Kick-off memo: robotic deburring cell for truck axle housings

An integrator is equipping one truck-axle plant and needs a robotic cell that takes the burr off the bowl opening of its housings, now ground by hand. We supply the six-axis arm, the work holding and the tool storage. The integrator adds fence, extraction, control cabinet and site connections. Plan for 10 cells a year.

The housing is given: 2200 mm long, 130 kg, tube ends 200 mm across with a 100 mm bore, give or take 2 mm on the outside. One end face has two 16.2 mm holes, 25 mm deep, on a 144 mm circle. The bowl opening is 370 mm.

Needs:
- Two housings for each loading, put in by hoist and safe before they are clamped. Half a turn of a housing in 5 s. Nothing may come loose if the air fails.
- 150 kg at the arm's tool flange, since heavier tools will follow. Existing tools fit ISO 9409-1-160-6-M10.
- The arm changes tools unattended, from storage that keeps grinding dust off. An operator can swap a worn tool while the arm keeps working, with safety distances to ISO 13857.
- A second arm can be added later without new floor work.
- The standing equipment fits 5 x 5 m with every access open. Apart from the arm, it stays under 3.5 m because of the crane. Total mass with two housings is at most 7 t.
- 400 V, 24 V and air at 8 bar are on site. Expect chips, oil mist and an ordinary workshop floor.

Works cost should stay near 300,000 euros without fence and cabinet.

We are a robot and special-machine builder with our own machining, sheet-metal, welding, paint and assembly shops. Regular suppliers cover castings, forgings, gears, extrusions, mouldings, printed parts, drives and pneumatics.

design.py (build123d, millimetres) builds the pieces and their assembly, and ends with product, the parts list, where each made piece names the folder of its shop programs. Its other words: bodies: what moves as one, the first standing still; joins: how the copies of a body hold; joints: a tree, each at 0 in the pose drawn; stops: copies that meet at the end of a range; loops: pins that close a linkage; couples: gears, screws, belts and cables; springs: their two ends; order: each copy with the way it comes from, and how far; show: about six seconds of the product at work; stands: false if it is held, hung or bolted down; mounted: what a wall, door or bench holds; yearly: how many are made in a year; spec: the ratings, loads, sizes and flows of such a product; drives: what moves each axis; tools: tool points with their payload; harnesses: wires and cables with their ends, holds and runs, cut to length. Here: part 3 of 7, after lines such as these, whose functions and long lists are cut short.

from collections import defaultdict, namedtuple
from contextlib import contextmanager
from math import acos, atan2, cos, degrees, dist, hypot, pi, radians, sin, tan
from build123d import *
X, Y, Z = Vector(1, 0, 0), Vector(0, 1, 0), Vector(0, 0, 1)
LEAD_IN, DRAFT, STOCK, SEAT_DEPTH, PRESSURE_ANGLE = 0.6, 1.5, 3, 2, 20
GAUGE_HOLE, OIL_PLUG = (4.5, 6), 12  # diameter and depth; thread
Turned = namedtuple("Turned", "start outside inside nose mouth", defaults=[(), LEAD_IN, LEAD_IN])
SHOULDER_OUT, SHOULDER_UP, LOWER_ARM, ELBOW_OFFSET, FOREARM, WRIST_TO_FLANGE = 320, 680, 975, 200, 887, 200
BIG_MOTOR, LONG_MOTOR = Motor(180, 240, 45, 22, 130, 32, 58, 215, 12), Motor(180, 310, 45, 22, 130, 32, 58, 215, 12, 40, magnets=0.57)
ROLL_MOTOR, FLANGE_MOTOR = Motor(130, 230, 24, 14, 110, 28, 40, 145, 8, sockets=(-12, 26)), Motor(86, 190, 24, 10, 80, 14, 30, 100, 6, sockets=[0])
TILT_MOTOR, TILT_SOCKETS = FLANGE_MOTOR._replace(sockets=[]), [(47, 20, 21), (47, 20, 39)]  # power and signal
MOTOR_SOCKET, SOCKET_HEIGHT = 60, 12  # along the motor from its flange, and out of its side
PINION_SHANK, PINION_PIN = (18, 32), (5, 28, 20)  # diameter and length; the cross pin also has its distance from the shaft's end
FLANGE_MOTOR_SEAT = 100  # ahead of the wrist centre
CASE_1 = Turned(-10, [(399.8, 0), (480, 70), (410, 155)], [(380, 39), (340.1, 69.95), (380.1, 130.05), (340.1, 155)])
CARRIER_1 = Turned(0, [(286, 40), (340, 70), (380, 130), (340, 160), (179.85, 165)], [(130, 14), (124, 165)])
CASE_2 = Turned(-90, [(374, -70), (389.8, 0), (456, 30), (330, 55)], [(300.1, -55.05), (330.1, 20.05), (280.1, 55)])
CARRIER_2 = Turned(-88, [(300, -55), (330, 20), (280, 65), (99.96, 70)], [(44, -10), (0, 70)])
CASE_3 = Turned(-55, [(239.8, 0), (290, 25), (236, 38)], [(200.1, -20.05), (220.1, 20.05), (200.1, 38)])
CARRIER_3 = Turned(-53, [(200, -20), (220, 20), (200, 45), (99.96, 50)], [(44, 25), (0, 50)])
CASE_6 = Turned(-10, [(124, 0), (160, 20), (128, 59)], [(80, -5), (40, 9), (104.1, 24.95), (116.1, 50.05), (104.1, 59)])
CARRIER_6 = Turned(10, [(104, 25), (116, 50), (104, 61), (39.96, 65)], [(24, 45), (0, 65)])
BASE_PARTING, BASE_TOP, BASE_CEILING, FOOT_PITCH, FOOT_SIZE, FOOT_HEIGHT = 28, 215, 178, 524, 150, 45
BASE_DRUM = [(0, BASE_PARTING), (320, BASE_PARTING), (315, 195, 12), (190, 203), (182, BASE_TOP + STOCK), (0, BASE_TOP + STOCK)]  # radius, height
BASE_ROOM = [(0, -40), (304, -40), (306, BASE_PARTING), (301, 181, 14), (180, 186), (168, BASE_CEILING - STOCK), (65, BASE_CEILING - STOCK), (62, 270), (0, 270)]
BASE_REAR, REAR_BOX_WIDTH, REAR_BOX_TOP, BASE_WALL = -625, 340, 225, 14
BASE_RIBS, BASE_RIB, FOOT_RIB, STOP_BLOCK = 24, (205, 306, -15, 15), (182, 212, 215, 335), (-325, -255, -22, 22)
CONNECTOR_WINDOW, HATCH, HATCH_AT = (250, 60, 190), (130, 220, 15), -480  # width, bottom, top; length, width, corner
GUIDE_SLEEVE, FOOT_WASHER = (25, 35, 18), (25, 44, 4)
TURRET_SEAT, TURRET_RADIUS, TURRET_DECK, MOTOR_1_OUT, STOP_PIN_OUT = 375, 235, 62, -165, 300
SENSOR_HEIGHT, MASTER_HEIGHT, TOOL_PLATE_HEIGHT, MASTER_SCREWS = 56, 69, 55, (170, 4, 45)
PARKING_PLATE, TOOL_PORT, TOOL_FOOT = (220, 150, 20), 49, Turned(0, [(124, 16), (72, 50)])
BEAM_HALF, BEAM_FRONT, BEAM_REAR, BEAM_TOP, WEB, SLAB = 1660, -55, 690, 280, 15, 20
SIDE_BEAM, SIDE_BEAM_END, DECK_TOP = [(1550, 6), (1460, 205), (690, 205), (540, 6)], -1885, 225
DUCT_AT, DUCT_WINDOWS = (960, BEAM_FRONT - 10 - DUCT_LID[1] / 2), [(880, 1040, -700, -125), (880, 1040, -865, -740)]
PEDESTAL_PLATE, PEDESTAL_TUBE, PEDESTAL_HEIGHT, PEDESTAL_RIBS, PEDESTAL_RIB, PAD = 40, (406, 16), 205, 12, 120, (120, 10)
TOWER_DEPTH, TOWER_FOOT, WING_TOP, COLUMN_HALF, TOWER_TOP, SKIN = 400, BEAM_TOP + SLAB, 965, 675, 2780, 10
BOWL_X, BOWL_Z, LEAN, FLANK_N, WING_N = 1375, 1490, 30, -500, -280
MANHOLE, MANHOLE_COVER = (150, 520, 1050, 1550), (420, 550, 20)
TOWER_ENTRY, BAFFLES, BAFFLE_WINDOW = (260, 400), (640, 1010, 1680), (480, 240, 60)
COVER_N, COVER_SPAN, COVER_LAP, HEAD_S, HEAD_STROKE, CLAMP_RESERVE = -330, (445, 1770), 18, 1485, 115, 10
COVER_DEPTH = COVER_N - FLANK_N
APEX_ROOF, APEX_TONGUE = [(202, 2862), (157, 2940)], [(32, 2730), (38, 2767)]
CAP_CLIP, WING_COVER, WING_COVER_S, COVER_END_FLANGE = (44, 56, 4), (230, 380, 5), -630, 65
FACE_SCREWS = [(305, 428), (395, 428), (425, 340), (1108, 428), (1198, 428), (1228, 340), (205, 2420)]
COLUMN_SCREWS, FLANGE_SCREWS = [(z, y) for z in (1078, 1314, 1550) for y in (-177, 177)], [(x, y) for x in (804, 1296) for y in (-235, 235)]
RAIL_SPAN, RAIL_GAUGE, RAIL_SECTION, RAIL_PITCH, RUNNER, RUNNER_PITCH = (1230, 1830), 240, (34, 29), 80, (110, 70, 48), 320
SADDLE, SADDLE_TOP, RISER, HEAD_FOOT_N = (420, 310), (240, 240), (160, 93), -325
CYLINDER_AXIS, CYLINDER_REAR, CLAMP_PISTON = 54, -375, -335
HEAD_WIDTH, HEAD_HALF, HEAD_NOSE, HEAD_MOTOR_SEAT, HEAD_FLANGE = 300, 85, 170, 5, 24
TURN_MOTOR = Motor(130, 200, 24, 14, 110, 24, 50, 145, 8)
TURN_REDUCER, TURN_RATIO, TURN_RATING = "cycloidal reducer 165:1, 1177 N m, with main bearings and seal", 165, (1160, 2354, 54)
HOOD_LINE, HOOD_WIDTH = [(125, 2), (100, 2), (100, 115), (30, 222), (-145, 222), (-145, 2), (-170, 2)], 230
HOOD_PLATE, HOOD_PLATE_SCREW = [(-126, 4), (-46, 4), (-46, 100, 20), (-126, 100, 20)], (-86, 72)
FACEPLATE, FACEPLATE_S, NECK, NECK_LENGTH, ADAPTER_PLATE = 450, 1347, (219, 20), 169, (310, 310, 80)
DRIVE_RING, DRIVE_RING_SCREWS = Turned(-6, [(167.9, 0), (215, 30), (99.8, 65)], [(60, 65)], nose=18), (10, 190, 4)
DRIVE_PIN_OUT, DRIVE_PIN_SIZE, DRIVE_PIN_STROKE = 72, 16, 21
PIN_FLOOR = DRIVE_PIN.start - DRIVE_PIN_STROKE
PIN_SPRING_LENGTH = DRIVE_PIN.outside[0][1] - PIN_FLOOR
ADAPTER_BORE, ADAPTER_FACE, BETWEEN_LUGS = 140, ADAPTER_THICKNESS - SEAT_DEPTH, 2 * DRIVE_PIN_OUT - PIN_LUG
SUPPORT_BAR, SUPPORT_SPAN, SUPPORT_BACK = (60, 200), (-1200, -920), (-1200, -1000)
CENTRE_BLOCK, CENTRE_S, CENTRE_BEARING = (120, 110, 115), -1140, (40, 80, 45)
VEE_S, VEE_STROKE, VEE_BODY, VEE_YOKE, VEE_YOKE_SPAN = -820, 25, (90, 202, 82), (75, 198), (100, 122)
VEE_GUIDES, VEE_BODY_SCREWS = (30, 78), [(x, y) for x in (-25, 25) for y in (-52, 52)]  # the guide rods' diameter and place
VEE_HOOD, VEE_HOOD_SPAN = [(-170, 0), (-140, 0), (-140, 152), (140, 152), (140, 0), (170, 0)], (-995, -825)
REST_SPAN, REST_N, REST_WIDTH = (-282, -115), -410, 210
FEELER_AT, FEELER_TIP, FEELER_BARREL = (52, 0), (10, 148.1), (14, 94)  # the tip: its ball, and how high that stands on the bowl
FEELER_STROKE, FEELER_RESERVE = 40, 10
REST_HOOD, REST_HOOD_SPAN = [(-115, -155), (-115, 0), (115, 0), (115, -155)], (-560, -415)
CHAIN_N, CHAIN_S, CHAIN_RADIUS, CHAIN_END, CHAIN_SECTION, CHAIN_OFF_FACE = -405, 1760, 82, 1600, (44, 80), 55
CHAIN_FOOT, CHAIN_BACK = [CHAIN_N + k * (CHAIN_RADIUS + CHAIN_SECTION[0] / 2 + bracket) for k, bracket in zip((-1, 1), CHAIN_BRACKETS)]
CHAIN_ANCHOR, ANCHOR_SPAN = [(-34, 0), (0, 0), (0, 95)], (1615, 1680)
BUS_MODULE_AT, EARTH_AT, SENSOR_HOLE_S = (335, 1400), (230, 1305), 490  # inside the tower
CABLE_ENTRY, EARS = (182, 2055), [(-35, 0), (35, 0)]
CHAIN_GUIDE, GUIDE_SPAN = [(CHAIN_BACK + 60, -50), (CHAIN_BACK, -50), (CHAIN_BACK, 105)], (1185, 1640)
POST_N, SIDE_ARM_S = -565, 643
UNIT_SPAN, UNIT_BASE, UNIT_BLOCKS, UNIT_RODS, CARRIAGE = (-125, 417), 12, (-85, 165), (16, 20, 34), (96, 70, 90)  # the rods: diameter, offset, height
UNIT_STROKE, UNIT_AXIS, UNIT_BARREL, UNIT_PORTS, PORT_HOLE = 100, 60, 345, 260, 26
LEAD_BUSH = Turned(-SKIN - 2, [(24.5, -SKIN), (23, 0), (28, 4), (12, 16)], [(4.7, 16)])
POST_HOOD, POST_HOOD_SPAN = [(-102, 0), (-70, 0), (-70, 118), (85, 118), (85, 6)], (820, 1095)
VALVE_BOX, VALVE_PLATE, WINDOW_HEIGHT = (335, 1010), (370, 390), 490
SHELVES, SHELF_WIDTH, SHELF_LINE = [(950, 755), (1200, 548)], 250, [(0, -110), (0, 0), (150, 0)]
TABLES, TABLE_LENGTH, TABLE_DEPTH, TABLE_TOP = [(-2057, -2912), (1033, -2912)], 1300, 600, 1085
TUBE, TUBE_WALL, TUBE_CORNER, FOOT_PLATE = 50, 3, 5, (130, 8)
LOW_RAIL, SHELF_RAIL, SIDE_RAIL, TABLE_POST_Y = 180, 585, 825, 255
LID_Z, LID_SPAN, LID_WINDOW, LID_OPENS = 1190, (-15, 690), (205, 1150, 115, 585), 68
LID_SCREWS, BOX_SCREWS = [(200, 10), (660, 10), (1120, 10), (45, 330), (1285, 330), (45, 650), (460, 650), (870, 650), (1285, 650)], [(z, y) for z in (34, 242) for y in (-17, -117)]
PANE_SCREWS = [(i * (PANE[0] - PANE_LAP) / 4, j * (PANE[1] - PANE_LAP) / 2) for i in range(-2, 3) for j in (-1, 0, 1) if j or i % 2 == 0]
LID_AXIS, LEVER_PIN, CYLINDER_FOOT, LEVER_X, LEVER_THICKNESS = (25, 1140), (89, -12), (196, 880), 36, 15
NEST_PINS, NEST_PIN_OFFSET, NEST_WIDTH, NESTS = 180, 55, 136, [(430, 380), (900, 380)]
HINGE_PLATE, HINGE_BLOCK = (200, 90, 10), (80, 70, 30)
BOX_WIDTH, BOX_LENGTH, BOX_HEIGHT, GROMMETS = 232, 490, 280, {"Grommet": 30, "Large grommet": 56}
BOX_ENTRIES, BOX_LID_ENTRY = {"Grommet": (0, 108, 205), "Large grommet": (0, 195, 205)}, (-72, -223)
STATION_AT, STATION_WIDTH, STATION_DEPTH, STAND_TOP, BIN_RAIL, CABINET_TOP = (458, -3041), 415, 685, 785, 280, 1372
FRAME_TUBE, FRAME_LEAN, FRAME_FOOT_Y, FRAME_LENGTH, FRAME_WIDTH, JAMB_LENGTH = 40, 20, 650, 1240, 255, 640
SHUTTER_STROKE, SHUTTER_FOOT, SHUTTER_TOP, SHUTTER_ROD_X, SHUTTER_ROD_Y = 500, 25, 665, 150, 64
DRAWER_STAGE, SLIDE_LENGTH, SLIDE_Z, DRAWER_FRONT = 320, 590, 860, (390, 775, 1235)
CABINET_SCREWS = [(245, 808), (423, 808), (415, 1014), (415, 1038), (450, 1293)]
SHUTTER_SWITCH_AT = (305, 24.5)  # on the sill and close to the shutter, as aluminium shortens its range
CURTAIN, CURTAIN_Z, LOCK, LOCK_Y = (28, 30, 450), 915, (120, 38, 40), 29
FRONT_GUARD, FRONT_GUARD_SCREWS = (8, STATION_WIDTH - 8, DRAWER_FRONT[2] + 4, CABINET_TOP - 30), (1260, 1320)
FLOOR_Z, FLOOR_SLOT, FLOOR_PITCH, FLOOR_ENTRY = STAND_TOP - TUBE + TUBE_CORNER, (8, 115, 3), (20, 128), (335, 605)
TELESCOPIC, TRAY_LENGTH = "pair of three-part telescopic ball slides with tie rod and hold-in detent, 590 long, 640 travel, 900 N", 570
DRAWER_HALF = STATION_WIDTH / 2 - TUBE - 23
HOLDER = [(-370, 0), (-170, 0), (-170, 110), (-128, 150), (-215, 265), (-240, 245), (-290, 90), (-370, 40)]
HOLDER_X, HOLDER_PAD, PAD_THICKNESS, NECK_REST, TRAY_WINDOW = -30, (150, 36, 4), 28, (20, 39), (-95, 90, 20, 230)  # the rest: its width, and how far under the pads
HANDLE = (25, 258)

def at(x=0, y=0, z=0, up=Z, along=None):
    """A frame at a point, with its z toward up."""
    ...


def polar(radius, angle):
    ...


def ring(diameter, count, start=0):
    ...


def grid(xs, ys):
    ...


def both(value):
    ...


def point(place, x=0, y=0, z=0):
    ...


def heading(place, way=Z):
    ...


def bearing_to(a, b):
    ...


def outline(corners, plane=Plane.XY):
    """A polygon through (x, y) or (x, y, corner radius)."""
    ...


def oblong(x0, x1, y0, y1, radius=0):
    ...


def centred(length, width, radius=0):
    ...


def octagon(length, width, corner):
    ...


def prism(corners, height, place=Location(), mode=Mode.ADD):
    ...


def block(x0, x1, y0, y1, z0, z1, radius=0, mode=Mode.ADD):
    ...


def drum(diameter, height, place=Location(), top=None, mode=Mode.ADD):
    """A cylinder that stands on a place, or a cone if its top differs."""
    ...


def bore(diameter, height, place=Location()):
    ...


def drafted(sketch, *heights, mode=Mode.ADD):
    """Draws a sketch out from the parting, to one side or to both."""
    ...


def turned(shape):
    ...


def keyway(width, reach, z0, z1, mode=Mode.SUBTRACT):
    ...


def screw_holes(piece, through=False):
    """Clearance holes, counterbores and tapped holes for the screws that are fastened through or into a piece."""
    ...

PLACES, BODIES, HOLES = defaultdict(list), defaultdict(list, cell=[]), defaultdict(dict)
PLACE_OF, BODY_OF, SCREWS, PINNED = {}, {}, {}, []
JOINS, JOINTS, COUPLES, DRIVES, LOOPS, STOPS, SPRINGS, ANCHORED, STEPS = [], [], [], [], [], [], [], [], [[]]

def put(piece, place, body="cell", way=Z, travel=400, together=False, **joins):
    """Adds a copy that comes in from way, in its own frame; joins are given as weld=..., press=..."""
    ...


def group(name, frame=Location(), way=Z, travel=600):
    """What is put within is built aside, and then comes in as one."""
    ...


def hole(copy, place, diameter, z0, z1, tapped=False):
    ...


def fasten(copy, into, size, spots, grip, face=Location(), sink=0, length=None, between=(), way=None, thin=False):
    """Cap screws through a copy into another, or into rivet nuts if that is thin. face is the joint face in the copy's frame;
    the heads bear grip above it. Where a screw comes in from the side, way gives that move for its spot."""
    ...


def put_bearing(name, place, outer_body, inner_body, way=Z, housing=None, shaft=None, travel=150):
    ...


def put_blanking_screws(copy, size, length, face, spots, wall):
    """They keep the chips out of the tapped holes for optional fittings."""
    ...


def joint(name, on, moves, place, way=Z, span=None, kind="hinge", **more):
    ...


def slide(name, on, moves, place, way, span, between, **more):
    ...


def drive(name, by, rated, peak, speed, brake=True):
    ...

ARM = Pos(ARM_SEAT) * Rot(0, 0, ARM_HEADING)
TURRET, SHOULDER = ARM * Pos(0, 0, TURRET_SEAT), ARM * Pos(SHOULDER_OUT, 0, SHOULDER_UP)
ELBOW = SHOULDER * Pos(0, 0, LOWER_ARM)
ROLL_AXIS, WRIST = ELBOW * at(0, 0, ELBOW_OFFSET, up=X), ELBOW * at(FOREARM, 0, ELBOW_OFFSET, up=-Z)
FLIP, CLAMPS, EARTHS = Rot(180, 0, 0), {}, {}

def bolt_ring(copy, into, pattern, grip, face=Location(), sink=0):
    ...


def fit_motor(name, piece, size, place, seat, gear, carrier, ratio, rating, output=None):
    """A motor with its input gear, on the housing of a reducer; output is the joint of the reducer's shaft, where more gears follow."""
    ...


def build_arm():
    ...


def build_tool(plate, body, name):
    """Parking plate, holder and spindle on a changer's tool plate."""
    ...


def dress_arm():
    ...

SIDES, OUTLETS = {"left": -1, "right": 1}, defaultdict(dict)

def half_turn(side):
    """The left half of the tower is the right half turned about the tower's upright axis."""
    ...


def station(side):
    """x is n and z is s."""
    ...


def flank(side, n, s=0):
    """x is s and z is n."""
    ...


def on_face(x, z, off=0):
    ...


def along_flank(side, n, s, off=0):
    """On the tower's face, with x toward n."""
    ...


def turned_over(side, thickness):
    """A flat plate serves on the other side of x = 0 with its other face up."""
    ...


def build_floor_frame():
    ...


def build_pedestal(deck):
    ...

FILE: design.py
def build_tower(tops):
    flanges, fronts, backs, flanks, wings, bars, rests = {}, {}, {}, {}, {}, {}, {}
    with group("tower", travel=800):
        for side in both(1):
            flanges[side] = put("Tower flange", half_turn(side) * Pos(0, 0, BEAM_TOP), weld=list(flanges.values()))
        for side in both(1):
            backs[side] = put("Tower back", at(0, TOWER_DEPTH, up=-Y) * turned_over(side, SKIN), way=Y, travel=2600, weld=[flanges[side], *backs.values()])
        walls = {}
        for side in both(1):
            half, seam = half_turn(side), {"way": Y * side, "weld": backs[side]}
            column = put("Column side", half * at(COLUMN_HALF - SKIN, up=X, along=Z), **seam)
            toe = put("Wing toe", half * at(BEAM_HALF - SKIN, up=X, along=Z), **seam)
            top = put("Wing top", half * Pos(0, 0, WING_TOP - SKIN), way=Y * -side, weld=[backs[side], column])
            end = put("Wing end", flank(side, WING_N - SLAB), **seam)
            flanks[side] = put("Flank plate", flank(side, FLANK_N - SLAB), **seam)
            walls[side] = [column, toe, top, end, flanks[side]]
        for z in BAFFLES:
            baffle = put("Tower baffle", Pos(0, TOWER_DEPTH / 2, z), way=-Y, weld=[walls[side][0] for side in both(1)])
            for x in both(TOWER_ENTRY[0]):
                put("Tie comb", PLACE_OF[baffle] * at(x, BAFFLE_WINDOW[1] / 2, SKIN, up=-Y), way=[Y * -30, Z * TOWER_DEPTH], weld=baffle)
        for side in both(1):
            frame, (_, _, top, end, _) = station(side), walls[side]
            fronts[side] = put("Tower front", at(0, SKIN, up=-Y) * turned_over(side, SKIN), way=Z * side, weld=[flanges[side], *walls[side]])
            bars[side] = put("Support bar", frame * Pos(WING_N + SUPPORT_BAR[0] / 2, 0, SUPPORT_SPAN[0]), way=X, weld=end)
            cheeks = [put("Rest cheek", frame * at(0, y, up=-Y), way=X, weld=top) for y in (-REST_WIDTH / 2, REST_WIDTH / 2 + 6)]
            rests[side] = put("Rest cover", frame * at(up=-Y), way=X, weld=cheeks)
    for side in both(1):
        fasten(flanges[side], tops[side], 20, grid((864, 1600), both(TOWER_DEPTH / 2 + 27)), SLAB, length=40)
        put_blanking_screws(flanges[side], 10, 16, PLACE_OF[flanges[side]] * Pos(0, 0, SLAB), FLANGE_SCREWS, SLAB)
        column, _, _, wings[side], _ = walls[side]
        put_blanking_screws(column, 8, 10, PLACE_OF[column] * Pos(0, 0, SKIN), COLUMN_SCREWS, SKIN)
        fasten(put("Wing cover", flank(side, WING_N, WING_COVER_S)), wings[side], 6, grid(both(WING_COVER[0] / 2 - 15), both(WING_COVER[1] / 2 - 15)), 3)
    return fronts, backs, flanks, wings, bars, rests


def build_slide(name, side, plate, front, back):
    """Rails, saddle and clamping cylinder under the flank cover."""
    bed, body = flank(side, FLANK_N), f"{name} head"
    runners = []
    for y in both(RAIL_GAUGE / 2):
        rail = put("Profile rail", bed * Pos(0, y, -SEAT_DEPTH))
        fasten(rail, plate, 8, grid(range(RAIL_SPAN[0] + 20, RAIL_SPAN[1], RAIL_PITCH), [0]), 18, sink=11)
        runners += [(put("Runner block", PLACE_OF[rail] * Pos(HEAD_S + s, 0), body, -X, 500), s, y) for s in both(-RUNNER_PITCH / 2)]
    deck = bed * Pos(HEAD_S, 0, RUNNER[2] - 2 * SEAT_DEPTH)
    with group(f"{name} saddle", bed):
        saddle = put("Saddle", deck, body)
        risers = [put("Saddle riser", deck * at(s - SLAB / 2, 0, SLAB, up=X), body, Y, weld=saddle) for s in both(75)]
        top = put("Saddle top", deck * Pos(0, 0, SLAB + RISER[1]), body, weld=risers)
    for runner, s, y in runners:
        fasten(saddle, runner, 8, grid((s - 25, s + 25), (y - 25, y + 25)), SLAB - SEAT_DEPTH, Pos(0, 0, SEAT_DEPTH))
    thrust = bed * at(HEAD_S - SADDLE[0] / 2, 0, CYLINDER_AXIS, up=X)
    barrel = put("Clamp cylinder", thrust, way=Y)
    rod = put("Clamp cylinder rod", thrust, body, together=True)
    fasten(barrel, plate, 10, grid(both(64), (80, -CYLINDER_REAR - 20)), 12, at(0, -CYLINDER_AXIS, up=Y))
    fasten(rod, saddle, 10, grid(both(64), [0]), 15, FLIP)
    with group(f"{name} flank cover", bed):
        closure = put("Flank cover end", bed * at(COVER_SPAN[0], up=-Y))
        cover = put("Flank cover", bed * at(up=X), way=Y)
        fasten(cover, closure, 5, grid(range(-156, 157, 78), [-COVER_SPAN[0] - 47]), 3, at(0, COVER_DEPTH - 3, up=Y))
    for wall, hand in ((front, side), (back, -side)):
        fasten(cover, wall, 6, grid([-9], (760, 1150, 1700)), 3, at(hand * TOWER_DEPTH / 2, up=X * hand, along=Y) * (Location() if hand > 0 else Pos(-18, 0) * Rot(0, 0, 180)), length=12)
    joint(f"{name} clamp", "cell", body, thrust, Z, (0, HEAD_STROKE), "slide")
    STOPS.append({"joint": f"{name} clamp", "at": HEAD_STROKE, "between": [rod, barrel]})
    drive(f"{name} clamp", (barrel, rod), 2700, 3000, 50)
    return top


def build_driver(name, adapter):
    """The head first stops on its rod lock, at its lower switch, with the ring's face 6 mm short of the tube: the spigot centres the tube, and its end pushes the pins back.
    Vee and feeler hold the housing while the spindle creeps round above it until the pins drop into its holes. Only then does the head clamp."""
    spindle, seat = BODY_OF[adapter], PLACE_OF[adapter] * Pos(0, 0, ADAPTER_FACE)
    with group(f"{name} driver", seat, travel=100):
        nose = put("Drive ring", seat, spindle)
        for k, x in enumerate(both(DRIVE_PIN_OUT), 1):
            body, place = f"{name} pin {k}", seat * Pos(x, 0)
            pin = put("Drive pin", place, body, -Z, 80)
            spring = put("Pin spring", place * Pos(0, 0, PIN_FLOOR), spindle, -Z, 40)
            joint(body, spindle, body, place, -Z, (0, DRIVE_PIN_STROKE), "slide")
            STOPS.extend({"joint": body, "at": end, "between": [pin, stop]} for end, stop in ((0, nose), (DRIVE_PIN_STROKE, adapter)))
            SPRINGS.append({"copy": spring, "from": [spindle, point(PLACE_OF[spring])], "to": [body, point(PLACE_OF[spring], z=PIN_SPRING_LENGTH)]})
    bolt_ring(nose, adapter, DRIVE_RING_SCREWS, 19, sink=11)


def build_head(name, side, saddle):
    frame, body, spindle = station(side) * Pos(0, 0, HEAD_S), f"{name} head", f"{name} spindle"
    housing = put("Head housing", frame, body, X)
    fasten(housing, saddle, 12, grid(both(100), both(106)), HEAD_FLANGE, at(HEAD_FOOT_N, up=X))
    under = frame * Pos(0, 0, -HEAD_HALF) * FLIP
    case = put("Turn reducer case", under, body)
    carrier = put("Turn reducer carrier", under, spindle, together=True)
    bolt_ring(case, housing, (10, 222, 8), 20)
    fit_motor(f"{name} turn", "Turn motor", TURN_MOTOR, frame * at(0, 0, HEAD_MOTOR_SEAT, along=-X), housing, "Turn reducer input gear", carrier, TURN_RATIO, TURN_RATING)
    roof = frame * at(0, 0, HEAD_HALF, up=-Y)
    with group(f"{name} hood", frame, travel=200):
        hood = put("Motor hood", roof, body)
        for z, way in ((HOOD_WIDTH / 2, Z), (-HOOD_WIDTH / 2 - 2, -Z)):
            wall = put("Motor hood side", roof * Pos(0, 0, z), body, way, weld=hood)
            fasten(put("Hood plate", PLACE_OF[wall] * Pos(way * 2), body, way), wall, 6, [(0, 0)], 2, at(*HOOD_PLATE_SCREW, 1 - way.Z, up=way), thin=True)
    fasten(hood, housing, 6, grid((-160, 115), both(80)), 2, at(up=Y))
    for y in both(110):
        seat = frame * at(HEAD_NOSE - 2, y, 55, up=X)
        put("Lifting eye", seat, body, travel=40)
        hole(housing, seat, 12, -28, 0, tapped=True)
    face = station(side) * Pos(0, 0, FACEPLATE_S) * FLIP
    with group(f"{name} faceplate", face, travel=100):
        plate = put("Faceplate", face * Pos(0, 0, -SLAB), spindle)
        neck = put("Adapter neck", face, spindle, weld=plate)
        adapter = put("Adapter plate", face * Pos(0, 0, NECK_LENGTH), spindle, weld=neck)
    bolt_ring(plate, carrier, (12, 115, 6), SLAB - SEAT_DEPTH, Pos(0, 0, SEAT_DEPTH))
    with group(f"{name} guard", face, travel=300):
        guard = put("Guard ring", face, spindle)
        put("Guard band", face * Pos(0, 0, 3) * Rot(0, 0, -135 if side > 0 else -45), spindle, weld=guard)
    bolt_ring(guard, plate, (8, 400, 4), 3)
    joint(f"{name} turn", body, spindle, under, -Z, (-180, 180), after={f"{name} feeler": FEELER_STROKE})
    build_driver(name, adapter)
    return housing


def build_chain(name, side, front, housing):
    """One end is screwed to the tower, the other to the head."""
    body, across = BODY_OF[housing], (CHAIN_OFF_FACE - 20, CHAIN_OFF_FACE + 20)
    hand = station(side) * at(0, -side * TOWER_DEPTH / 2, up=Z * -side)
    anchor = put("Chain anchor", hand * Pos(CHAIN_FOOT, 0, -side * sum(ANCHOR_SPAN) / 2), way=Y)
    fasten(anchor, front, 6, grid([-20], both(20)), 3, at(up=Y))
    with group(f"{name} chain", way=-Y):
        guide = put("Chain guide" if side > 0 else "Chain cover", hand, body)
        chain = put("Cable chain", station(side) * at(CHAIN_N, -side * (TOWER_DEPTH / 2 + CHAIN_OFF_FACE), CHAIN_S, up=-Y), way=Y)
        links = put("Chain end", PLACE_OF[chain], body, together=True)
        fasten(guide, links, 5, grid(across, [-side * (CHAIN_END + 7)]), 3, at(CHAIN_BACK, up=X), length=10)
    fasten(guide, housing, 8, grid([CHAIN_BACK + 38], both(35)), 3, at(0, CHAIN_GUIDE[0][1], -side * HEAD_S, up=Y))
    fasten(anchor, chain, 5, grid(across, [0]), 3, at(up=-X), length=12)


def build_vee(name, side, wing):
    """The head opens only while the vee is advanced; except to find the drive holes, the spindle turns only while it is back."""
    body, seat = f"{name} vee", flank(side, WING_N, VEE_S - VEE_YOKE[0] / 2)
    barrel = put("Vee cylinder", seat)
    rod = put("Vee cylinder rod", seat, body, together=True)
    fasten(barrel, wing, 10, VEE_BODY_SCREWS, VEE_BODY[2])
    hole(wing, seat, PORT_HOLE, -SLAB, 0)
    vee = put("Loading vee", station(side) * Pos(-VEE_STROKE, 0, VEE_S), body, X)
    fasten(vee, rod, 10, grid([WING_N + sum(VEE_YOKE_SPAN) / 2 + VEE_STROKE], both(80)), WEB)
    hood = put("Vee hood", station(side) * at(WING_N, 0, sum(VEE_HOOD_SPAN) / 2, along=-Y), way=Y)
    fasten(hood, wing, 6, grid(both(158), both(60)), 2, at(up=Y))
    slide(body, "cell", body, seat, Z, (0, VEE_STROKE), [rod, barrel])
    drive(body, (barrel, rod), 2700, 3000, 50, brake=False)


def build_side_arm(name, side, front):
    """The carriage takes the sensor along the axle tube, to gauge how it lies."""
    body, bed = f"{name} side arm", along_flank(side, POST_N, SIDE_ARM_S) * Rot(0, 0, 90 * side)
    unit = put("Linear unit", bed)
    carriage = put("Linear unit carriage", bed, body, together=True)
    fasten(unit, front, 8, grid((UNIT_SPAN[0] + 18, UNIT_SPAN[1] - 18), both(22)), UNIT_BASE, length=20)
    hole(front, bed * Pos(UNIT_PORTS, 0), PORT_HOLE, -SKIN, 0)
    bush = put("Lead bush", along_flank(side, POST_N, SENSOR_HOLE_S), travel=30, snap=front)
    hole(front, PLACE_OF[bush], LEAD_BUSH.outside[1][0], -SKIN, 0)
    over = Location() if side > 0 else Pos(0, 0, SLAB) * FLIP
    arm = put("Side arm", along_flank(side, POST_N, SIDE_ARM_S, CARRIAGE[2]) * over, body, Z * side)
    fasten(arm, carriage, 6, grid((-24, -8, 8, 24), both(24)), SLAB, over)
    fasten(put("Tube sensor", PLACE_OF[arm] * Pos(544, -40) * Rot(0, 0, -23) * over * FLIP, body, travel=60), arm, 5, grid(both(22), [0]), 55)
    with group(f"{name} post hood", way=-Y):
        hood = put("Post hood", along_flank(side, POST_N, sum(POST_HOOD_SPAN) / 2) * at(up=-Y))
        put("Post hood end", along_flank(side, POST_N, POST_HOOD_SPAN[1] - 3 + side) * at(up=-Y), way=Z * -side, weld=hood)
    fasten(hood, front, 6, grid([-89], (-110, 0, 110)), 2, at(up=Y))
    slide(body, "cell", body, bed, X, (0, UNIT_STROKE), [carriage, unit])
    drive(body, (unit, carriage), 370, 415, 100, brake=False)


def build_support(number, name, side, bar):
    """The open head leaves 58 mm of end play: the workpiece is lowered into the advanced vee and onto the live centre, and the head closes on it."""
    frame = station(side)
    seat = frame * Pos(0, 0, CENTRE_S)
    with group(f"{name} support", frame, -Z, travel=60):
        back = put("Support back", flank(side, WING_N + SUPPORT_BAR[0]))
        cheeks = [put("Support cheek", frame * at(0, y, up=-Y), way=X, weld=back) for y in (-CENTRE_BLOCK[1] / 2, CENTRE_BLOCK[1] / 2 + WEB)]
        housing = put("Centre block", seat, way=X)
        fasten(cheeks[0], housing, 12, grid(both(35), [CENTRE_S - 80]), WEB)
        fasten(cheeks[1], housing, 12, grid(both(35), [80 - CENTRE_S]), WEB, Pos(0, 0, WEB) * FLIP)
        inner = put_bearing("Centre bearing", seat * Pos(0, 0, -CENTRE_BEARING[2]), "cell", f"{name} centre", housing=housing)[1]
        put("Live centre", seat, f"{name} centre", press=inner)
    fasten(back, bar, 12, grid((SUPPORT_BACK[0] + 30, SUPPORT_BACK[1] - 110), both(87)), SLAB)
    axle = put("Axle housing", frame * Rot(0, 0, 90 - 90 * side), f"{name} centre", [Z * 50, X * 700 * side])
    STEPS[-1][-1]["aside"] = {copy: heading(frame, Z * HEAD_STROKE) for part in ("head", "spindle", "turn rotor", "pin 1", "pin 2") for copy in BODIES[f"{name} {part}"]}
    joint(f"{name} centre", "cell", f"{name} centre", seat)
    STOPS.append({"joint": f"{name} clamp", "at": 0, "between": [f"Drive ring-{number}", axle]})  # the piston has stroke left, so it presses
    STOPS.append({"joint": f"{name} feeler", "at": 0, "between": [f"Feeler rod-{number}", axle]})
    pin = PLACE_OF[f"Drive pin-{2 * number}"]
    LOOPS.append({"between": [f"{name} centre", f"{name} spindle"], "type": "slot", "at": point(pin, z=36), "axis": heading(pin, X), "along": heading(pin)})


def dress_tower(name, side, front, rest):
    def mount(piece, place, size, spots, grip, **more):
        copy = put(piece, place)
        fasten(copy, front, size, spots, grip, **more)
        return copy

    def outlet(label, copy, walls=(front,), y=0, diameter=22):
        """A lead leaves the unit's back, through what the unit stands on."""
        OUTLETS[side][label] = copy, PLACE_OF[copy] * Pos(0, y) * FLIP
        for wall in walls:
            hole(wall, OUTLETS[side][label][1], diameter, 0, SKIN + 3)

    feeler = put("Rest sensor head", flank(side, REST_N, sum(REST_SPAN) / 2))
    plunger = put("Feeler rod", PLACE_OF[feeler] * Pos(*FEELER_AT), f"{name} feeler", together=True)
    fasten(feeler, rest, 6, grid([40], both(55)), 10, thin=True)
    outlet("feeler", feeler, [rest])
    joint(f"{name} feeler", "cell", f"{name} feeler", PLACE_OF[plunger], -Z, (0, FEELER_STROKE), "slide")
    STOPS.append({"joint": f"{name} feeler", "at": FEELER_STROKE, "between": [plunger, feeler]})
    drive(f"{name} feeler", (feeler, plunger), 90, 100, 200, brake=False)
    hood = put("Rest hood", station(side) * at(sum(REST_HOOD_SPAN) / 2, 0, REST_SPAN[1], up=X), way=Y, travel=200)
    fasten(hood, rest, 5, grid(both(70), [0]), 2, at(up=Y), length=8)
    module = put("Bus module", at(side * BUS_MODULE_AT[0], SKIN, BUS_MODULE_AT[1], up=Y), travel=500)
    fasten(module, front, 5, grid(both(65), [0]), 4)
    fasten(put("Earth terminal", at(side * EARTH_AT[0], SKIN, EARTH_AT[1], up=Y), travel=500), front, 4, grid(both(14), [0]), 4)
    box = on_face(side * VALVE_BOX[0], VALVE_BOX[1])
    plate = put("Valve plate", box * Pos(0, 20))
    through = {"face": Pos(0, 0, -3), "between": [plate]}
    terminal = mount("Valve terminal", box * Pos(-75, 20, 3), 6, grid([0], both(167)), 7, **through)
    outlet("valves", terminal, (plate, front), 120)
    outlet("ports", terminal, (plate, front), 50, 36)
    outlet("side arm", terminal, (plate, front), 10, PORT_HOLE)
    outlet("vee", terminal, (plate, front), -110, PORT_HOLE)
    outlet("feeler air", terminal, (plate, front), -65, 14)
    for label, y in (("air inlet", 120), ("oil air", -25)):
        outlet(label, mount("Precision regulator", box * Pos(90, y, 3), 5, EARS, 7, **through), (plate, front), -18)
    fasten(put("Valve window", box * at(up=-Y), way=Y), front, 5, grid(both(206), both(210)), 3, at(up=Y))
    fasten(put("Valve roof", box * at(up=-X, along=Z), way=X), front, 6, grid([305], both(180)), 2, at(up=X))
    outlet("oiler", mount("Oiler", on_face(side * 612, 965), 6, grid(both(30), [138]), 4), y=-20)
    outlet("buttons", mount("Button box", on_face(side * 465, 1508), 5, grid(both(50), [0]), 10, sink=45))
    outlet("gauge", mount("Tool gauge", on_face(side * 195, 1620), 6, grid(both(45), [0]), 4))
    outlet("probe", mount("Touch probe", on_face(side * 195, 1545), 5, EARS, 4))
    mount("Cable entry frame", on_face(side * CABLE_ENTRY[0], CABLE_ENTRY[1]), 5, grid([0], both(65)), 16)
    mount("Hose comb", on_face(side * 615, 1365), 5, EARS, 16)
    put_blanking_screws(front, 8, 10, on_face(0, 0), [(side * x, z) for x, z in FACE_SCREWS], SKIN)
    for k, (x, z) in enumerate(SHELVES, 1):
        place = on_face(side * x, z) * at(up=-X, along=Z)
        with group(f"{name} shelf {k}", way=-Y):
            bracket = put("Shelf bracket", place)
            for end in (-SHELF_WIDTH / 2, SHELF_WIDTH / 2 - 3):
                put("Shelf gusset", place * Pos(0, 0, end), way=X, weld=bracket)
        fasten(bracket, front, 8, grid([-75], both(60)), 3, at(up=X))
        fasten(put("Dressing pad", Pos(side * x, -78, z), travel=100), bracket, 6, grid(both(110), [0]), 21, sink=7, thin=True)


def cap_tower(fronts, backs):
    strip = put("Centre strip", on_face(0, 0))
    with group("apex cap"):
        cap = put("Apex cap", at(0, TOWER_DEPTH / 2, up=-Y))
        gables = [put("Apex gable", half_turn(side) * at(0, -TOWER_DEPTH / 2, up=-Y), weld=cap) for side in (1, -1)]
    for side in both(1):
        fasten(strip, fronts[side], 6, grid([side * 95], (480, 1770, 2420)), 3)
        fasten(gables[0], fronts[side], 6, [(side * 18, 2745)], 3)
        fasten(gables[1], backs[side], 6, [(-side * 18, 2745)], 3)
        x, z = (sum(ends) / 2 for ends in zip(*APEX_ROOF))
        for y in both(TOWER_DEPTH / 2 - 45):
            fasten(put("Cap clip", half_turn(side) * at(x, y, z, up=Vector(APEX_ROOF[1][1] - z, 0, x - APEX_ROOF[1][0]).normalized(), along=Y)), cap, 5, [(0, 0)], 3)


# ---- Assembly of the tool tables and the drawer station


def lever_pin(angle):
    y, z = polar(hypot(*LEVER_PIN), bearing_to((0, 0), LEVER_PIN) + angle)
    return LID_AXIS[0] + y, LID_AXIS[1] + z


def lid_cylinder_length(angle):
    return dist(lever_pin(angle), CYLINDER_FOOT)


def weld_stand(floor, length, depth, leg_pieces, cross_rails, long_rails):
    """Two ladders of legs and cross rails, joined by the long rails, on four foot plates. Returns legs and rails by their place."""
    xs, ys, legs, rails = (TUBE / 2, length - TUBE / 2), (TUBE / 2, depth - TUBE / 2), {}, {}
    for i, x in enumerate(xs):
        joined = [[rails[piece, j, z] for piece, row, z in long_rails if row == j] if i else [] for j in (0, 1)]
        legs[i, 0] = put(leg_pieces[0], floor * Pos(x, ys[0], FOOT_PLATE[1]), way=X, weld=joined[0])
        for piece, z in cross_rails:
            rails[piece, i, z] = put(piece, floor * at(x, TUBE, z, up=Y), way=X, weld=legs[i, 0])
        legs[i, 1] = put(leg_pieces[1], floor * Pos(x, ys[1], FOOT_PLATE[1]), way=X, weld=joined[1] + [rails[piece, i, z] for piece, z in cross_rails])
        for piece, j, z in [] if i else long_rails:
            rails[piece, j, z] = put(piece, floor * at(TUBE, ys[j], z, up=X), weld=legs[0, j])
    for (i, j), turn in {(0, 0): 0, (1, 0): 90, (1, 1): 180, (0, 1): 270}.items():
        ANCHORED.append(put("Foot plate", floor * Pos(xs[i], ys[j]) * Rot(0, 0, turn), way=-X, weld=legs[i, j]))
    return legs, rails

def build_table(name, floor, filled):
    top_z, ends = TABLE_TOP - TUBE / 2, ((0, 1), (TABLE_LENGTH, -1))
    lever_xs = [x + way * (LEVER_X + LEVER_THICKNESS / 2) for x, way in ends]
    with group(f"{name} frame"):
        legs, rails = weld_stand(floor, TABLE_LENGTH, TABLE_DEPTH, ["Table leg"] * 2, [("Table cross rail", z) for z in (LOW_RAIL, SIDE_RAIL)],
                                 [(piece, j, z) for piece, z in (("Table long rail", LOW_RAIL), ("Table shelf rail", SHELF_RAIL)) for j in (0, 1)] + [("Table top rail", 0, top_z)])
        nest_rails, lugs = [], []
        for i, (x, way) in enumerate(ends):
            rail = rails["Table cross rail", i, SIDE_RAIL]
            lugs.append(put("Cylinder lug", floor * at(lever_xs[i] - LEVER_THICKNESS / 2, *CYLINDER_FOOT, up=X), way=Y, weld=rail))
            post = put("Table post", floor * Pos(x + way * TUBE / 2, TABLE_POST_Y, SIDE_RAIL + TUBE / 2), weld=rail)
            nest_rails.append(put("Nest rail", floor * at(x + way * TUBE / 2, TABLE_POST_Y + TUBE / 2, top_z, up=Y), way=-Y, weld=[post, legs[i, 1]]))
        middle = floor * at(4, TABLE_DEPTH / 2, LOW_RAIL + TUBE / 2, up=-Y)
        with group(f"{name} box", way=-X):
            box = put("Valve box", middle)
            back = put("Valve box back", middle, way=X, weld=box)
            for z, way in ((BOX_LENGTH / 2, Z), (-BOX_LENGTH / 2 - 2, -Z)):
                put("Valve box end", middle * Pos(0, 0, z), way=way, weld=[box, back])
        JOINS.append([box, rails["Table cross rail", 0, LOW_RAIL], "weld"])
    put_blanking_screws(box, 4, 6, middle * at(up=-X), BOX_SCREWS, 2)
    fasten(put("Valve terminal", middle * at(BOX_WIDTH / 2, 2, up=Y)), box, 6, grid([0], both(167)), 4, thin=True)
    regulator = put("Precision regulator", middle * at(BOX_WIDTH, 42, -100, up=X, along=-Z))  # its back port faces the terminal's inlet
    fasten(regulator, back, 5, EARS, 4, thin=True)
    hole(back, PLACE_OF[regulator] * Pos(0, -18), 22, -3, 0)
    cover = put("Valve box lid", middle * at(BOX_WIDTH / 2, BOX_HEIGHT, up=Y), way=-X)
    for wall, x in zip((box, back), both(BOX_WIDTH / 2 - 13)):
        fasten(cover, wall, 4, grid([x], both(200)), 2, thin=True)
    put("Grommet", PLACE_OF[cover] * Pos(*BOX_LID_ENTRY), travel=20, snap=cover)
    for piece, spot in BOX_ENTRIES.items():
        put(piece, middle * at(*spot, up=-X) * Pos(0, 0, -2), travel=20, snap=box)
    shelf = put("Table shelf", floor * Pos(0, 0, SHELF_RAIL + TUBE / 2), way=-Y, travel=700)
    for j, y in enumerate((TUBE / 2, TABLE_DEPTH - TUBE / 2)):
        fasten(shelf, rails["Table shelf rail", j, SHELF_RAIL], 6, grid(range(130, 1200, 260 * (j + 1)), [y]), 8, thin=True)
    nest = put("Nest plate", floor * Pos(0, 0, TABLE_TOP))
    for rail, (x, way) in zip(nest_rails, ends):
        fasten(nest, rail, 6, grid([x + way * TUBE / 2], (320, 510)), 15, thin=True)
        plate = put("Hinge plate", floor * at(x, LID_AXIS[0], TABLE_TOP, along=X * way))
        fasten(plate, rails["Table top rail", 0, top_z], 6, grid((95, 175), [0]), HINGE_PLATE[2], thin=True)
        fasten(put("Hinge block", floor * at(x + way * 20, *LID_AXIS, up=X), way=Y), plate, 8, grid(both(28), [0]), 61, at(0, -45, up=Y), sink=9, length=70)
    for k, (x, y) in enumerate(NESTS, 1):
        for dx in both(NEST_PINS / 2):
            put("Nest pin", floor * Pos(x + dx, y - NEST_PIN_OFFSET, TABLE_TOP), press=nest)
        if k not in filled:
            continue
        with group(f"{name} tool {k}", way=[Z * 80, Y * 400]):
            build_tool(put("Changer tool plate", floor * Pos(x, y, TABLE_TOP + 25 + TOOL_PLATE_HEIGHT) * FLIP), "cell", f"{name} tool {k}")
        JOINS.append([f"Parking plate-{len(PLACES['Parking plate'])}", nest, "rests"])
    body = f"{name} lid"
    with group(body):
        lid = put("Lid", floor * Pos(0, 0, LID_Z), body)
        put_blanking_screws(lid, 6, 8, PLACE_OF[lid] * Pos(0, 0, 10), LID_SCREWS, 10)
        x0, x1, y0, y1 = LID_WINDOW
        pane = put("Lid pane", floor * Pos((x0 + x1) / 2, (y0 + y1) / 2, LID_Z) * FLIP, body)
        fasten(put("Pane frame", PLACE_OF[pane] * Pos(0, 0, 5), body), lid, 5, PANE_SCREWS, 8, Pos(0, 0, -5))
        levers = [put("Lid lever", floor * at(x - LEVER_THICKNESS / 2, *LID_AXIS, up=X), body, -Y) for x in lever_xs]
        for lever, x in zip(levers, lever_xs):
            fasten(lid, lever, 8, grid([x], (20, 140)), 10, length=25)
    joint(body, "cell", body, floor * Pos(0, *LID_AXIS), X, (0, LID_OPENS))
    lean = bearing_to(CYLINDER_FOOT, lever_pin(0)) - 90
    for k, (x, (_, way), lever, lug) in enumerate(zip(lever_xs, ends, levers, lugs), 1):
        half = way * LEVER_THICKNESS / 2
        put("Hinge pin", floor * at(x + half, *LID_AXIS, up=X * -way), body, travel=60, press=lever)
        place, barrel_body, rod_body = floor * Pos(x + way * 16.5, *CYLINDER_FOOT) * Rot(lean, 0, 0), f"{name} cylinder {k}", f"{name} rod {k}"
        barrel = put("Lid cylinder", place, barrel_body, [move.rotate(Axis.X, -lean) for move in (X * way * 40, Y * 20, Z * -200, Y * -400)])
        rod = put("Lid cylinder rod", place, rod_body, together=True)
        put("Cylinder pin", floor * at(x - half, *CYLINDER_FOOT, up=X * way), travel=50, press=lug)
        put("Cylinder pin", floor * at(x - half, *lever_pin(0), up=X * way), body, travel=50, press=lever)
        joint(barrel_body, "cell", barrel_body, place, X)
        slide(rod_body, barrel_body, rod_body, place, Z, (0, lid_cylinder_length(LID_OPENS) - lid_cylinder_length(0)), [rod, barrel])
        LOOPS.append({"between": [rod_body, body], "at": point(place, z=lid_cylinder_length(0)), "axis": [1, 0, 0]})
    drive(body, (barrel, rod), 66, 78, 45, brake=False)


def build_holder(tray, middle):
    """A sloping nest: the tool's parking plate lies on two pads with pins, and its neck on the rest between the cheeks."""
    (y0, z0), (y1, z1) = HOLDER[3:5]
    slope = middle * Pos((y0 + y1) / 2, (z0 + z1) / 2) * Rot(0, 0, bearing_to(*HOLDER[3:5])) * Pos(0, 10) * FLIP
    cheeks = [put("Tool holder cheek", middle * Pos(0, 0, z), "drawer", Y, weld=tray) for z in (NEST_WIDTH / 2, -NEST_WIDTH / 2 - 8)]
    put("Neck rest", slope * at(-TOOL_FOOT.outside[-1][0] / 2, HOLDER_PAD[1] / 2 - NECK_REST[1], up=-X), "drawer", -Z, weld=cheeks)
    for side, cheek in zip(both(1), cheeks):
        pad = put("Tool holder pad", slope * Pos(0, 0, (side * NEST_PINS - PAD_THICKNESS) / 2), "drawer", Z * side, 40)
        fasten(pad, cheek, 5, grid(both(35), [0]), PAD_THICKNESS, Location() if side > 0 else Pos(0, 0, PAD_THICKNESS) * FLIP)
        put("Nest pin", PLACE_OF[pad] * at(NEST_PIN_OFFSET, HOLDER_PAD[1] / 2 - 15, PAD_THICKNESS / 2, up=Y), "drawer", travel=40, press=pad)


def build_drawer(floor, walls):
    front_y, middle = -2 * DRAWER_STAGE, floor * Pos(STATION_WIDTH / 2, 0, SLIDE_Z)
    with group("drawer", way=-Y, travel=700):
        tray = put("Drawer tray", middle * at(0, front_y + TRAY_LENGTH / 2, up=-Y), "drawer")
        upright = middle * Pos(0, front_y, sum(DRAWER_FRONT[1:]) / 2 - SLIDE_Z)
        front = put("Drawer front", upright * Rot(0, 0, 180), "drawer", Y, weld=tray)
        face = put("Drawer face", upright * at(0, -22, up=-Y), "drawer", weld=front)
        put_blanking_screws(face, 5, 8, PLACE_OF[face] * Pos(0, 0, 3), grid(both(103), (-137, -159)), 3)
        tongue = put("Lock tongue", floor * at(STATION_WIDTH / 2, front_y, STAND_TOP + LOCK[2] / 2, up=Y), "drawer", travel=40)
        fasten(tongue, front, 4, grid(both(20), [0]), 4, thin=True)
        build_holder(tray, middle * at(HOLDER_X, 0, 22, up=X))
        grip = PLACE_OF[face] * Pos(0, -20, 3)
        with group("handle", grip):
            bar = put("Handle bar", grip * at(-HANDLE[1] / 2, 0, 61, up=X), "drawer")
            posts = [put("Handle post", grip * Rot(0, 0, turn) * Pos(HANDLE[1] / 2 - 7, 0), "drawer", X, press=bar) for turn in (0, 180)]
        for post in posts:
            fasten(post, face, 5, grid([0], both(25)), 8, sink=8, thin=True)
        members = []
        for side in (1, -1):
            place = middle * at(-side * (STATION_WIDTH / 2 - TUBE), SLIDE_LENGTH, up=-Y, along=X * side)
            outer = put("Slide outer rail", place, way=-Z, travel=700, together=side < 0)
            stage = put("Slide middle rail", place * Pos(0, 0, DRAWER_STAGE), "drawer stage", together=True)
            inner = put("Slide inner rail", place * Pos(0, 0, 2 * DRAWER_STAGE), "drawer", together=True)
            members.append((outer, stage, inner))
        put("Slide tie rod", PLACE_OF[stage], "drawer stage", together=True, press=[member[1] for member in members])
        for side, (_, _, inner) in zip((1, -1), members):
            fasten(tray, inner, 6, grid([0], both(220)), 3, at(-side * DRAWER_HALF, up=X * side))
    for side, (outer, stage, inner), wall in zip((1, -1), members, walls):  # these screws come in from the arm's side, over the sill
        fasten(outer, wall, 6, grid(both(32), (60, 480)), 13, at(up=X), sink=7, length=20, way=lambda *_: X * side * 300 - Y * STATION_DEPTH)
    slide("drawer stage", "cell", "drawer stage", middle, Y, (0, DRAWER_STAGE), [stage, outer])
    slide("drawer", "drawer stage", "drawer", middle, Y, (0, DRAWER_STAGE), [inner, stage])


def build_drawer_station():
    floor, top_z, half = Pos(*STATION_AT), STAND_TOP - TUBE / 2, FRAME_TUBE / 2
    slant = floor * Pos(0, FRAME_FOOT_Y, STAND_TOP) * Rot(FRAME_LEAN, 0, 0)
    with group("station frame"):
        cross = [("Station cross rail", j, z) for j, z in ((0, BIN_RAIL), (1, BIN_RAIL), (1, top_z))] + [("Station lock rail", 0, top_z), ("Station cross rail", 0, CABINET_TOP - TUBE / 2)]
        legs, rails = weld_stand(floor, STATION_WIDTH, STATION_DEPTH, ["Station post", "Station leg"], [("Station side rail", z) for z in (BIN_RAIL, top_z)], cross)
        put("Bin shelf", floor * Pos(0, 0, BIN_RAIL + TUBE / 2), way=-X, travel=450, weld=[rails["Station side rail", i, BIN_RAIL] for i in (0, 1)])
        put("Station apron", floor * at(0, 9, up=-Y), weld=[legs[0, 0], legs[1, 0]])
        grate = put("Cabinet floor", floor * Pos(0, 0, FLOOR_Z), weld=[rails["Station side rail", i, top_z] for i in (0, 1)])
        walls = [put("Slide wall", floor * at(x, up=X), way=Y, travel=200, weld=rails["Station side rail", i, top_z]) for i, x in enumerate((TUBE - 8, STATION_WIDTH - TUBE))]
        jambs = [put(piece, slant * Pos(x, half, -FRAME_TUBE), weld=legs[i, 1]) for i, (piece, x) in enumerate((("Frame upright", half), ("Frame jamb", STATION_WIDTH - half)))]
        sill = put("Frame sill", slant * at(FRAME_TUBE, half, half, up=X), way=X, weld=jambs)
        lintel = put("Frame lintel", slant * at(FRAME_TUBE, half, JAMB_LENGTH - half, up=X), way=X, weld=jambs)
        stay = put("Frame stay", slant * Pos(FRAME_WIDTH - half, half, JAMB_LENGTH), weld=lintel)
        head = put("Frame head", slant * at(0, half, FRAME_LENGTH + half, up=X), way=Y, weld=[stay, jambs[0]])
        bracket = put("Cylinder plate", slant * Pos(SHUTTER_ROD_X, 0, FRAME_LENGTH + FRAME_TUBE), weld=head)
        sides = [put("Cabinet side", floor * at(x, up=X), way=Z * way, weld=[legs[i, 0], jambs[i]]) for i, (x, way) in enumerate(((6, -1), (STATION_WIDTH - 9, 1)))]
        for i, (side, way) in enumerate(zip(sides, both(Z))):
            put("Frame gusset", PLACE_OF[side] * Pos(0, 0, -1), way=way, weld=[jambs[i], rails["Station side rail", i, top_z]])
            put_blanking_screws(side, 5, 8, PLACE_OF[side] * at(0, 0, 3 * i, up=way), [(y, way.Z * z) for y, z in CABINET_SCREWS], 3)
        put("Cabinet roof", floor * Pos(0, 0, CABINET_TOP - 3), way=[Z * 4, Y * -600], weld=sides)
    for i in (0, 1):
        put("Tube plug", PLACE_OF[legs[i, 0]] * Pos(0, 0, CABINET_TOP - FOOT_PLATE[1]), press=legs[i, 0])
    put("Grommet", PLACE_OF[grate] * Pos(*FLOOR_ENTRY), travel=20, snap=grate)
    put("Chip bin", floor * Pos(165, STATION_DEPTH / 2, BIN_RAIL + TUBE / 2 + 3), way=-X, rests="Bin shelf-1")
    for piece, post, aside in (("Curtain sender", legs[0, 0], X * 150), ("Curtain receiver", legs[1, 0], X * -150)):
        bar = put(piece, PLACE_OF[post] * at(0, TUBE / 2, CURTAIN_Z + CURTAIN[2] / 2 - FOOT_PLATE[1], up=Y), way=[Z * 10, aside, Y * 70, Z * -200])
        fasten(bar, post, 5, grid([0], both(160)), 8, sink=CURTAIN[1] - 8, way=lambda *_: Z * STATION_DEPTH + aside)
    fasten(put("Drawer lock", floor * Pos(STATION_WIDTH / 2, LOCK_Y, STAND_TOP), way=-Y), rails["Station lock rail", 0, top_z], 5, grid(both(45), [0]), 8, sink=LOCK[2] - 8, thin=True)
    fasten(put("Shutter switch", slant * Pos(*SHUTTER_SWITCH_AT, FRAME_TUBE), way=Y), sill, 4, grid(both(20), [0]), 10, sink=8)
    # The beam runs just inside the shutter, across the tool in the shut drawer.
    for piece, side, x, way, grip in (("Safety switch", sides[0], 6, -X, 22), ("Reflector", sides[1], STATION_WIDTH - 6, X, 6)):
        unit = put(piece, slant * at(x, -20, 430, up=way, along=Z), travel=100)
        fasten(unit, side, 4, grid(both(32), [0]), grip, thin=True)
        hole(side, PLACE_OF[unit], 18, -3, 0)
    build_drawer(floor, walls)
    pane = put("Front guard", floor * at(up=-Y))
    for i, x in enumerate((TUBE / 2, STATION_WIDTH - TUBE / 2)):
        fasten(pane, legs[i, 0], 5, grid([x], FRONT_GUARD_SCREWS), 6, thin=True)
    shutter = put("Shutter", slant * at(up=X), "shutter", X, 200)
    hanging = slant * Pos(SHUTTER_ROD_X, SHUTTER_ROD_Y, FRAME_LENGTH + FRAME_TUBE) * FLIP
    barrel = put("Shutter cylinder", hanging, way=-Y)
    rod = put("Shutter cylinder rod", hanging, "shutter", together=True)
    fasten(bracket, barrel, 8, [(0, SHUTTER_ROD_Y)], 8)
    fasten(shutter, rod, 6, [(SHUTTER_ROD_Y, SHUTTER_ROD_X)], 3, at(0, SHUTTER_FOOT, up=-Y))
    for jamb, x, way in zip(jambs, (14, STATION_WIDTH - 14), (1, -1)):
        guide = put("Shutter guide", slant * at(x, FRAME_TUBE, 335, up=Z * way, along=X * way), way=Y, travel=100)
        fasten(guide, jamb, 5, grid([0], (-260, 0, 260)), 10, at(up=Y), thin=True)
    slide("shutter", "cell", "shutter", hanging, -Z, (0, SHUTTER_STROKE), [rod, barrel], after={"drawer stage": DRAWER_STAGE, "drawer": DRAWER_STAGE})
    drive("shutter", (barrel, rod), 200, 227, 300, brake=False)


def drill_gauge_holes():
    """At the zero of an axis a hole in each of its two links lines up, and a two-pin gauge goes in: that sets the resolver's count of turns"""
    pairs = [(ARM * at(along=-Y), ("Base-1", 316, 165), ("Turning frame-1", TURRET_RADIUS, TURRET_SEAT + 30)),
             (SHOULDER * at(up=-Y), ("Turning frame-1", 230, 70), ("Lower arm-1", 138, 180)),
             (ELBOW * at(up=-Y) * Rot(0, 0, 128), ("Elbow housing-1", 146, 125), ("Lower arm-1", 139, 225)),
             (ROLL_AXIS * at(along=-X), ("Elbow housing-1", 118, 165), ("Forearm tube-1", 75, 205)),
             (WRIST * at(up=Y, along=Z), ("Wrist housing-1", 104, 95), ("Tilt housing-1", 82, 72)),
             (WRIST * at(up=X, along=Z), ("Tilt housing-1", 80, 103), ("Tool flange-1", 100, WRIST_TO_FLANGE - 10))]
    pairs += [(station(side), (f"Turn reducer case-{k}", 122, HEAD_S - HEAD_HALF - 10), (f"Faceplate-{k}", FACEPLATE / 2, FACEPLATE_S + SLAB / 2)) for k, side in enumerate(SIDES.values(), 1)]
    for axis, *links in pairs:
        for copy, radius, along in links:
            hole(copy, axis * at(radius, 0, along, up=X), GAUGE_HOLE[0], -GAUGE_HOLE[1], 3)


def build_cell():
    with group("floor frame"):
        tops, decks = build_floor_frame()
    for side in both(1):
        fasten(put("Duct lid", Pos(side * DUCT_AT[0], DUCT_AT[1], DECK_TOP)), decks[side], 6, grid([0], both(400)), 3)
    pedestal, feet = build_pedestal(decks[1])
    fronts, backs, flanks, wings, bars, rests = build_tower(tops)
    saddles = {side: build_slide(name, side, flanks[side], fronts[side], backs[side]) for name, side in SIDES.items()}
    cap_tower(fronts, backs)
    for number, (name, side) in enumerate(SIDES.items(), 1):
        fasten(put("Tower entry frame", at(side * TOWER_ENTRY[0], TOWER_DEPTH, TOWER_ENTRY[1], up=Y, along=Z * side)), backs[side], 5, grid([0], both(65)), 16)
        build_side_arm(name, side, fronts[side])
        dress_tower(name, side, fronts[side], rests[side])
        build_chain(name, side, fronts[side], build_head(name, side, saddles[side]))
        build_vee(name, side, wings[side])
        build_support(number, name, side, bars[side])
    for side in SIDES.values():
        door = put("Manhole cover", at(side * sum(MANHOLE[:2]) / 2, TOWER_DEPTH, sum(MANHOLE[2:]) / 2, up=Y))
        fasten(door, backs[side], 6, grid(both(MANHOLE_COVER[0] / 2 - 12), (-250, 0, 250)), 3)
    with group("arm"):
        base = build_arm()
    for x, y in feet:
        put("Foot washer", ARM * Pos(x, y, FOOT_HEIGHT - SEAT_DEPTH), way=[Z * 20, Y * y])
    fasten(base, pedestal, 24, feet, PAD[1] + FOOT_HEIGHT - SEAT_DEPTH + FOOT_WASHER[2], Pos(0, 0, -PAD[1]), way=lambda x, y: Y * y)
    dress_arm()
    # The far table's first nest is that of the tool on the arm. The near table serves a second arm, for which the left deck is drilled.
    for name, corner, filled in zip(("near table", "far table"), TABLES, ([1, 2], [2])):
        with group(name, way=-Y, travel=1000):
            build_table(name, Pos(*corner), filled)
    with group("drawer station", way=-Y, travel=1000):
        build_drawer_station()
    drill_gauge_holes()
    for pinned in PINNED:
        hole(*pinned)


build_cell()


# ---- Arm: axes and drive units


def motor_case(m, socket=MOTOR_SOCKET, socket_height=SOCKET_HEIGHT):
    """Flange on z = 0, sockets toward +x; inside are the rooms of rotor, brake disc and resolver."""
    prism(centred(m.flats, m.flats, m.flats / 7.2), m.flange)
    prism(octagon(m.flats - 4, m.flats - 4, m.corner), m.length)
    prism(octagon(m.flats, m.flats, m.corner), m.length / 4, Pos(0, 0, 0.75 * m.length))
    for x, y in ring(m.bolt_circle, 4, 45):
        bore(2 * m.screw, m.length, Pos(x, y, m.flange))
    drum(m.pilot - 0.04, 4, Pos(0, 0, -4))
    for size, y in zip((m.plug, 23), m.sockets):
        drum(size + 2, socket_height + 4, at(m.flats / 2 - 4, y, socket, up=X))
    bore(m.shaft + 0.1, 0.9 * m.length + 5, Pos(0, 0, -4))
    for diameter, z0, z1 in rotor_stack(m):
        bore(diameter + 1, z1 - z0 + 0.2, Pos(0, 0, z0 - 0.1))


def rotor_stack(m):
    """Magnet stack, brake disc and resolver rotor."""
    return [(round(d * m.flats), round(z0 * m.length), round(z1 * m.length)) for d, z0, z1 in ((m.magnets, 0.15, 0.6), (0.6, 0.68, 0.71), (0.28, 0.8, 0.87))]


def motor_rotor(m, keyed=True):
    drum(m.shaft, m.shaft_length + 0.9 * m.length, Pos(0, 0, -m.shaft_length))
    for diameter, z0, z1 in rotor_stack(m):
        drum(diameter, z1 - z0, Pos(0, 0, z0))
    if keyed:
        keyway(m.shaft // 3, m.shaft / 2 + 2, -m.shaft_length, -15, Mode.ADD)


def input_gear(m, diameter, reach):
    """The reducer's sun gear, which a screw draws onto the motor's keyed shaft."""
    turned(Turned(-reach, [(diameter, -15)], [(0, -m.shaft_length), (m.shaft + 0.02, -15)]))
    keyway(m.shaft // 3, m.shaft / 2 + 2.2, -m.shaft_length, -15)


def make_big_motor():
    with BuildPart() as piece:
        motor_case(BIG_MOTOR)
        screw_holes("Big motor")
    return piece.part


def make_big_motor_rotor():
    with BuildPart() as piece:
        motor_rotor(BIG_MOTOR)
        screw_holes("Big motor rotor")
    return piece.part


def make_long_motor():
    with BuildPart() as piece:
        motor_case(LONG_MOTOR)
        screw_holes("Long motor")
    return piece.part


def make_long_motor_rotor():
    with BuildPart() as piece:
        motor_rotor(LONG_MOTOR)
        screw_holes("Long motor rotor")
    return piece.part


def make_roll_motor():
    with BuildPart() as piece:
        motor_case(ROLL_MOTOR)
        screw_holes("Roll motor")
    return piece.part


def make_roll_motor_rotor():
    with BuildPart() as piece:
        motor_rotor(ROLL_MOTOR, keyed=False)
        bore(*PINION_SHANK, Pos(0, 0, -ROLL_MOTOR.shaft_length))
        bore(PINION_PIN[0], ROLL_MOTOR.shaft, at(-ROLL_MOTOR.shaft / 2, 0, PINION_PIN[2] - ROLL_MOTOR.shaft_length, up=X))
    return piece.part


def make_tilt_motor():
    with BuildPart() as piece:
        motor_case(TILT_MOTOR)
        block(20, TILT_SOCKETS[0][0], 8, 28, 12, 47)
        screw_holes("Tilt motor")
    return piece.part


def make_tilt_motor_rotor():
    with BuildPart() as piece:
        motor_rotor(TILT_MOTOR)
        screw_holes("Tilt motor rotor")
    return piece.part


def make_flange_motor():
    with BuildPart() as piece:
        motor_case(FLANGE_MOTOR, socket=FLANGE_MOTOR_SEAT, socket_height=2)
        screw_holes("Flange motor")
    return piece.part


def make_flange_motor_rotor():
    with BuildPart() as piece:
        motor_rotor(FLANGE_MOTOR)
        screw_holes("Flange motor rotor")
    return piece.part


# ---- Arm: cycloidal reducers, each with its mounting face on z = 0 and its output toward +z; the carrier's collar is the main bearing


def make_reducer_1_case():
    with BuildPart() as piece:
        turned(CASE_1)
        screw_holes("Reducer 1 case")
    return piece.part


def make_reducer_1_carrier():
    with BuildPart() as piece:
        turned(CARRIER_1)
        screw_holes("Reducer 1 carrier")
    return piece.part


def make_reducer_1_input_gear():
    with BuildPart() as piece:
        input_gear(BIG_MOTOR, diameter=42, reach=97)
        screw_holes("Reducer 1 input gear")
    return piece.part


def make_reducer_2_case():
    with BuildPart() as piece:
        turned(CASE_2)
        screw_holes("Reducer 2 case")
    return piece.part


def make_reducer_2_carrier():
    with BuildPart() as piece:
        turned(CARRIER_2)
        screw_holes("Reducer 2 carrier")
    return piece.part


def make_reducer_2_input_gear():
    with BuildPart() as piece:
        input_gear(LONG_MOTOR, diameter=42, reach=100)
        screw_holes("Reducer 2 input gear")
    return piece.part


def make_reducer_3_case():
    with BuildPart() as piece:
        turned(CASE_3)
        screw_holes("Reducer 3 case")
    return piece.part


def make_reducer_3_carrier():
    with BuildPart() as piece:
        turned(CARRIER_3)
        screw_holes("Reducer 3 carrier")
    return piece.part


def make_reducer_3_input_gear():
    with BuildPart() as piece:
        input_gear(BIG_MOTOR, diameter=42, reach=100)
        screw_holes("Reducer 3 input gear")
    return piece.part


def make_reducer_6_case():
    with BuildPart() as piece:
        turned(CASE_6)
        screw_holes("Reducer 6 case")
    return piece.part


def make_reducer_6_carrier():
    with BuildPart() as piece:
        turned(CARRIER_6)
        screw_holes("Reducer 6 carrier")
    return piece.part


def make_reducer_6_input_gear():
    with BuildPart() as piece:
        input_gear(FLANGE_MOTOR, diameter=22, reach=50)
        screw_holes("Reducer 6 input gear")
    return piece.part


# ---- Arm: base


def base_skin():
    parting = Plane.XY.offset(BASE_PARTING)
    with BuildPart() as skin:
        revolve(outline(BASE_DRUM, Plane.XZ), Axis.Z)
        drafted(outline(oblong(BASE_REAR, -250, *both(REAR_BOX_WIDTH / 2), 14), parting), REAR_BOX_TOP - BASE_PARTING)
        drafted(outline(oblong(*STOP_BLOCK, 8), Plane.XY.offset(REAR_BOX_TOP - 5)), 48)
        for sx, sy in grid(both(1), both(1)):
            foot = Plane((sx * FOOT_PITCH / 2, sy * FOOT_PITCH / 2, BASE_PARTING))
            drafted(outline(centred(FOOT_SIZE, FOOT_SIZE, 24), foot), FOOT_HEIGHT - BASE_PARTING, -BASE_PARTING - STOCK)
            drafted(outline([(sx * x, sy * y, r) for x, y, r in oblong(*FOOT_RIB, 8)], parting), 150)
        for k in range(BASE_RIBS):
            drafted(outline(oblong(*BASE_RIB, 5), Plane(Rot(0, 0, (k + 0.5) * 360 / BASE_RIBS) * Pos(0, 0, 188))), 20)
    return skin.part


def base_core():
    width, bottom, top = CONNECTOR_WINDOW
    inside = REAR_BOX_WIDTH / 2 - BASE_WALL - 3
    with BuildPart() as core:
        revolve(outline(BASE_ROOM, Plane.XZ), Axis.Z)
        block(BASE_REAR + 22, -335, -inside, inside, -40, REAR_BOX_TOP - BASE_WALL, 15)
        block(-400, -200, -inside, inside, -40, 170)
        prism(oblong(*both(width / 2), bottom, top, 15), 60, at(BASE_REAR - 20, up=X))
        prism(centred(*HATCH), 70, Pos(HATCH_AT, 0, 200))
    return core.part
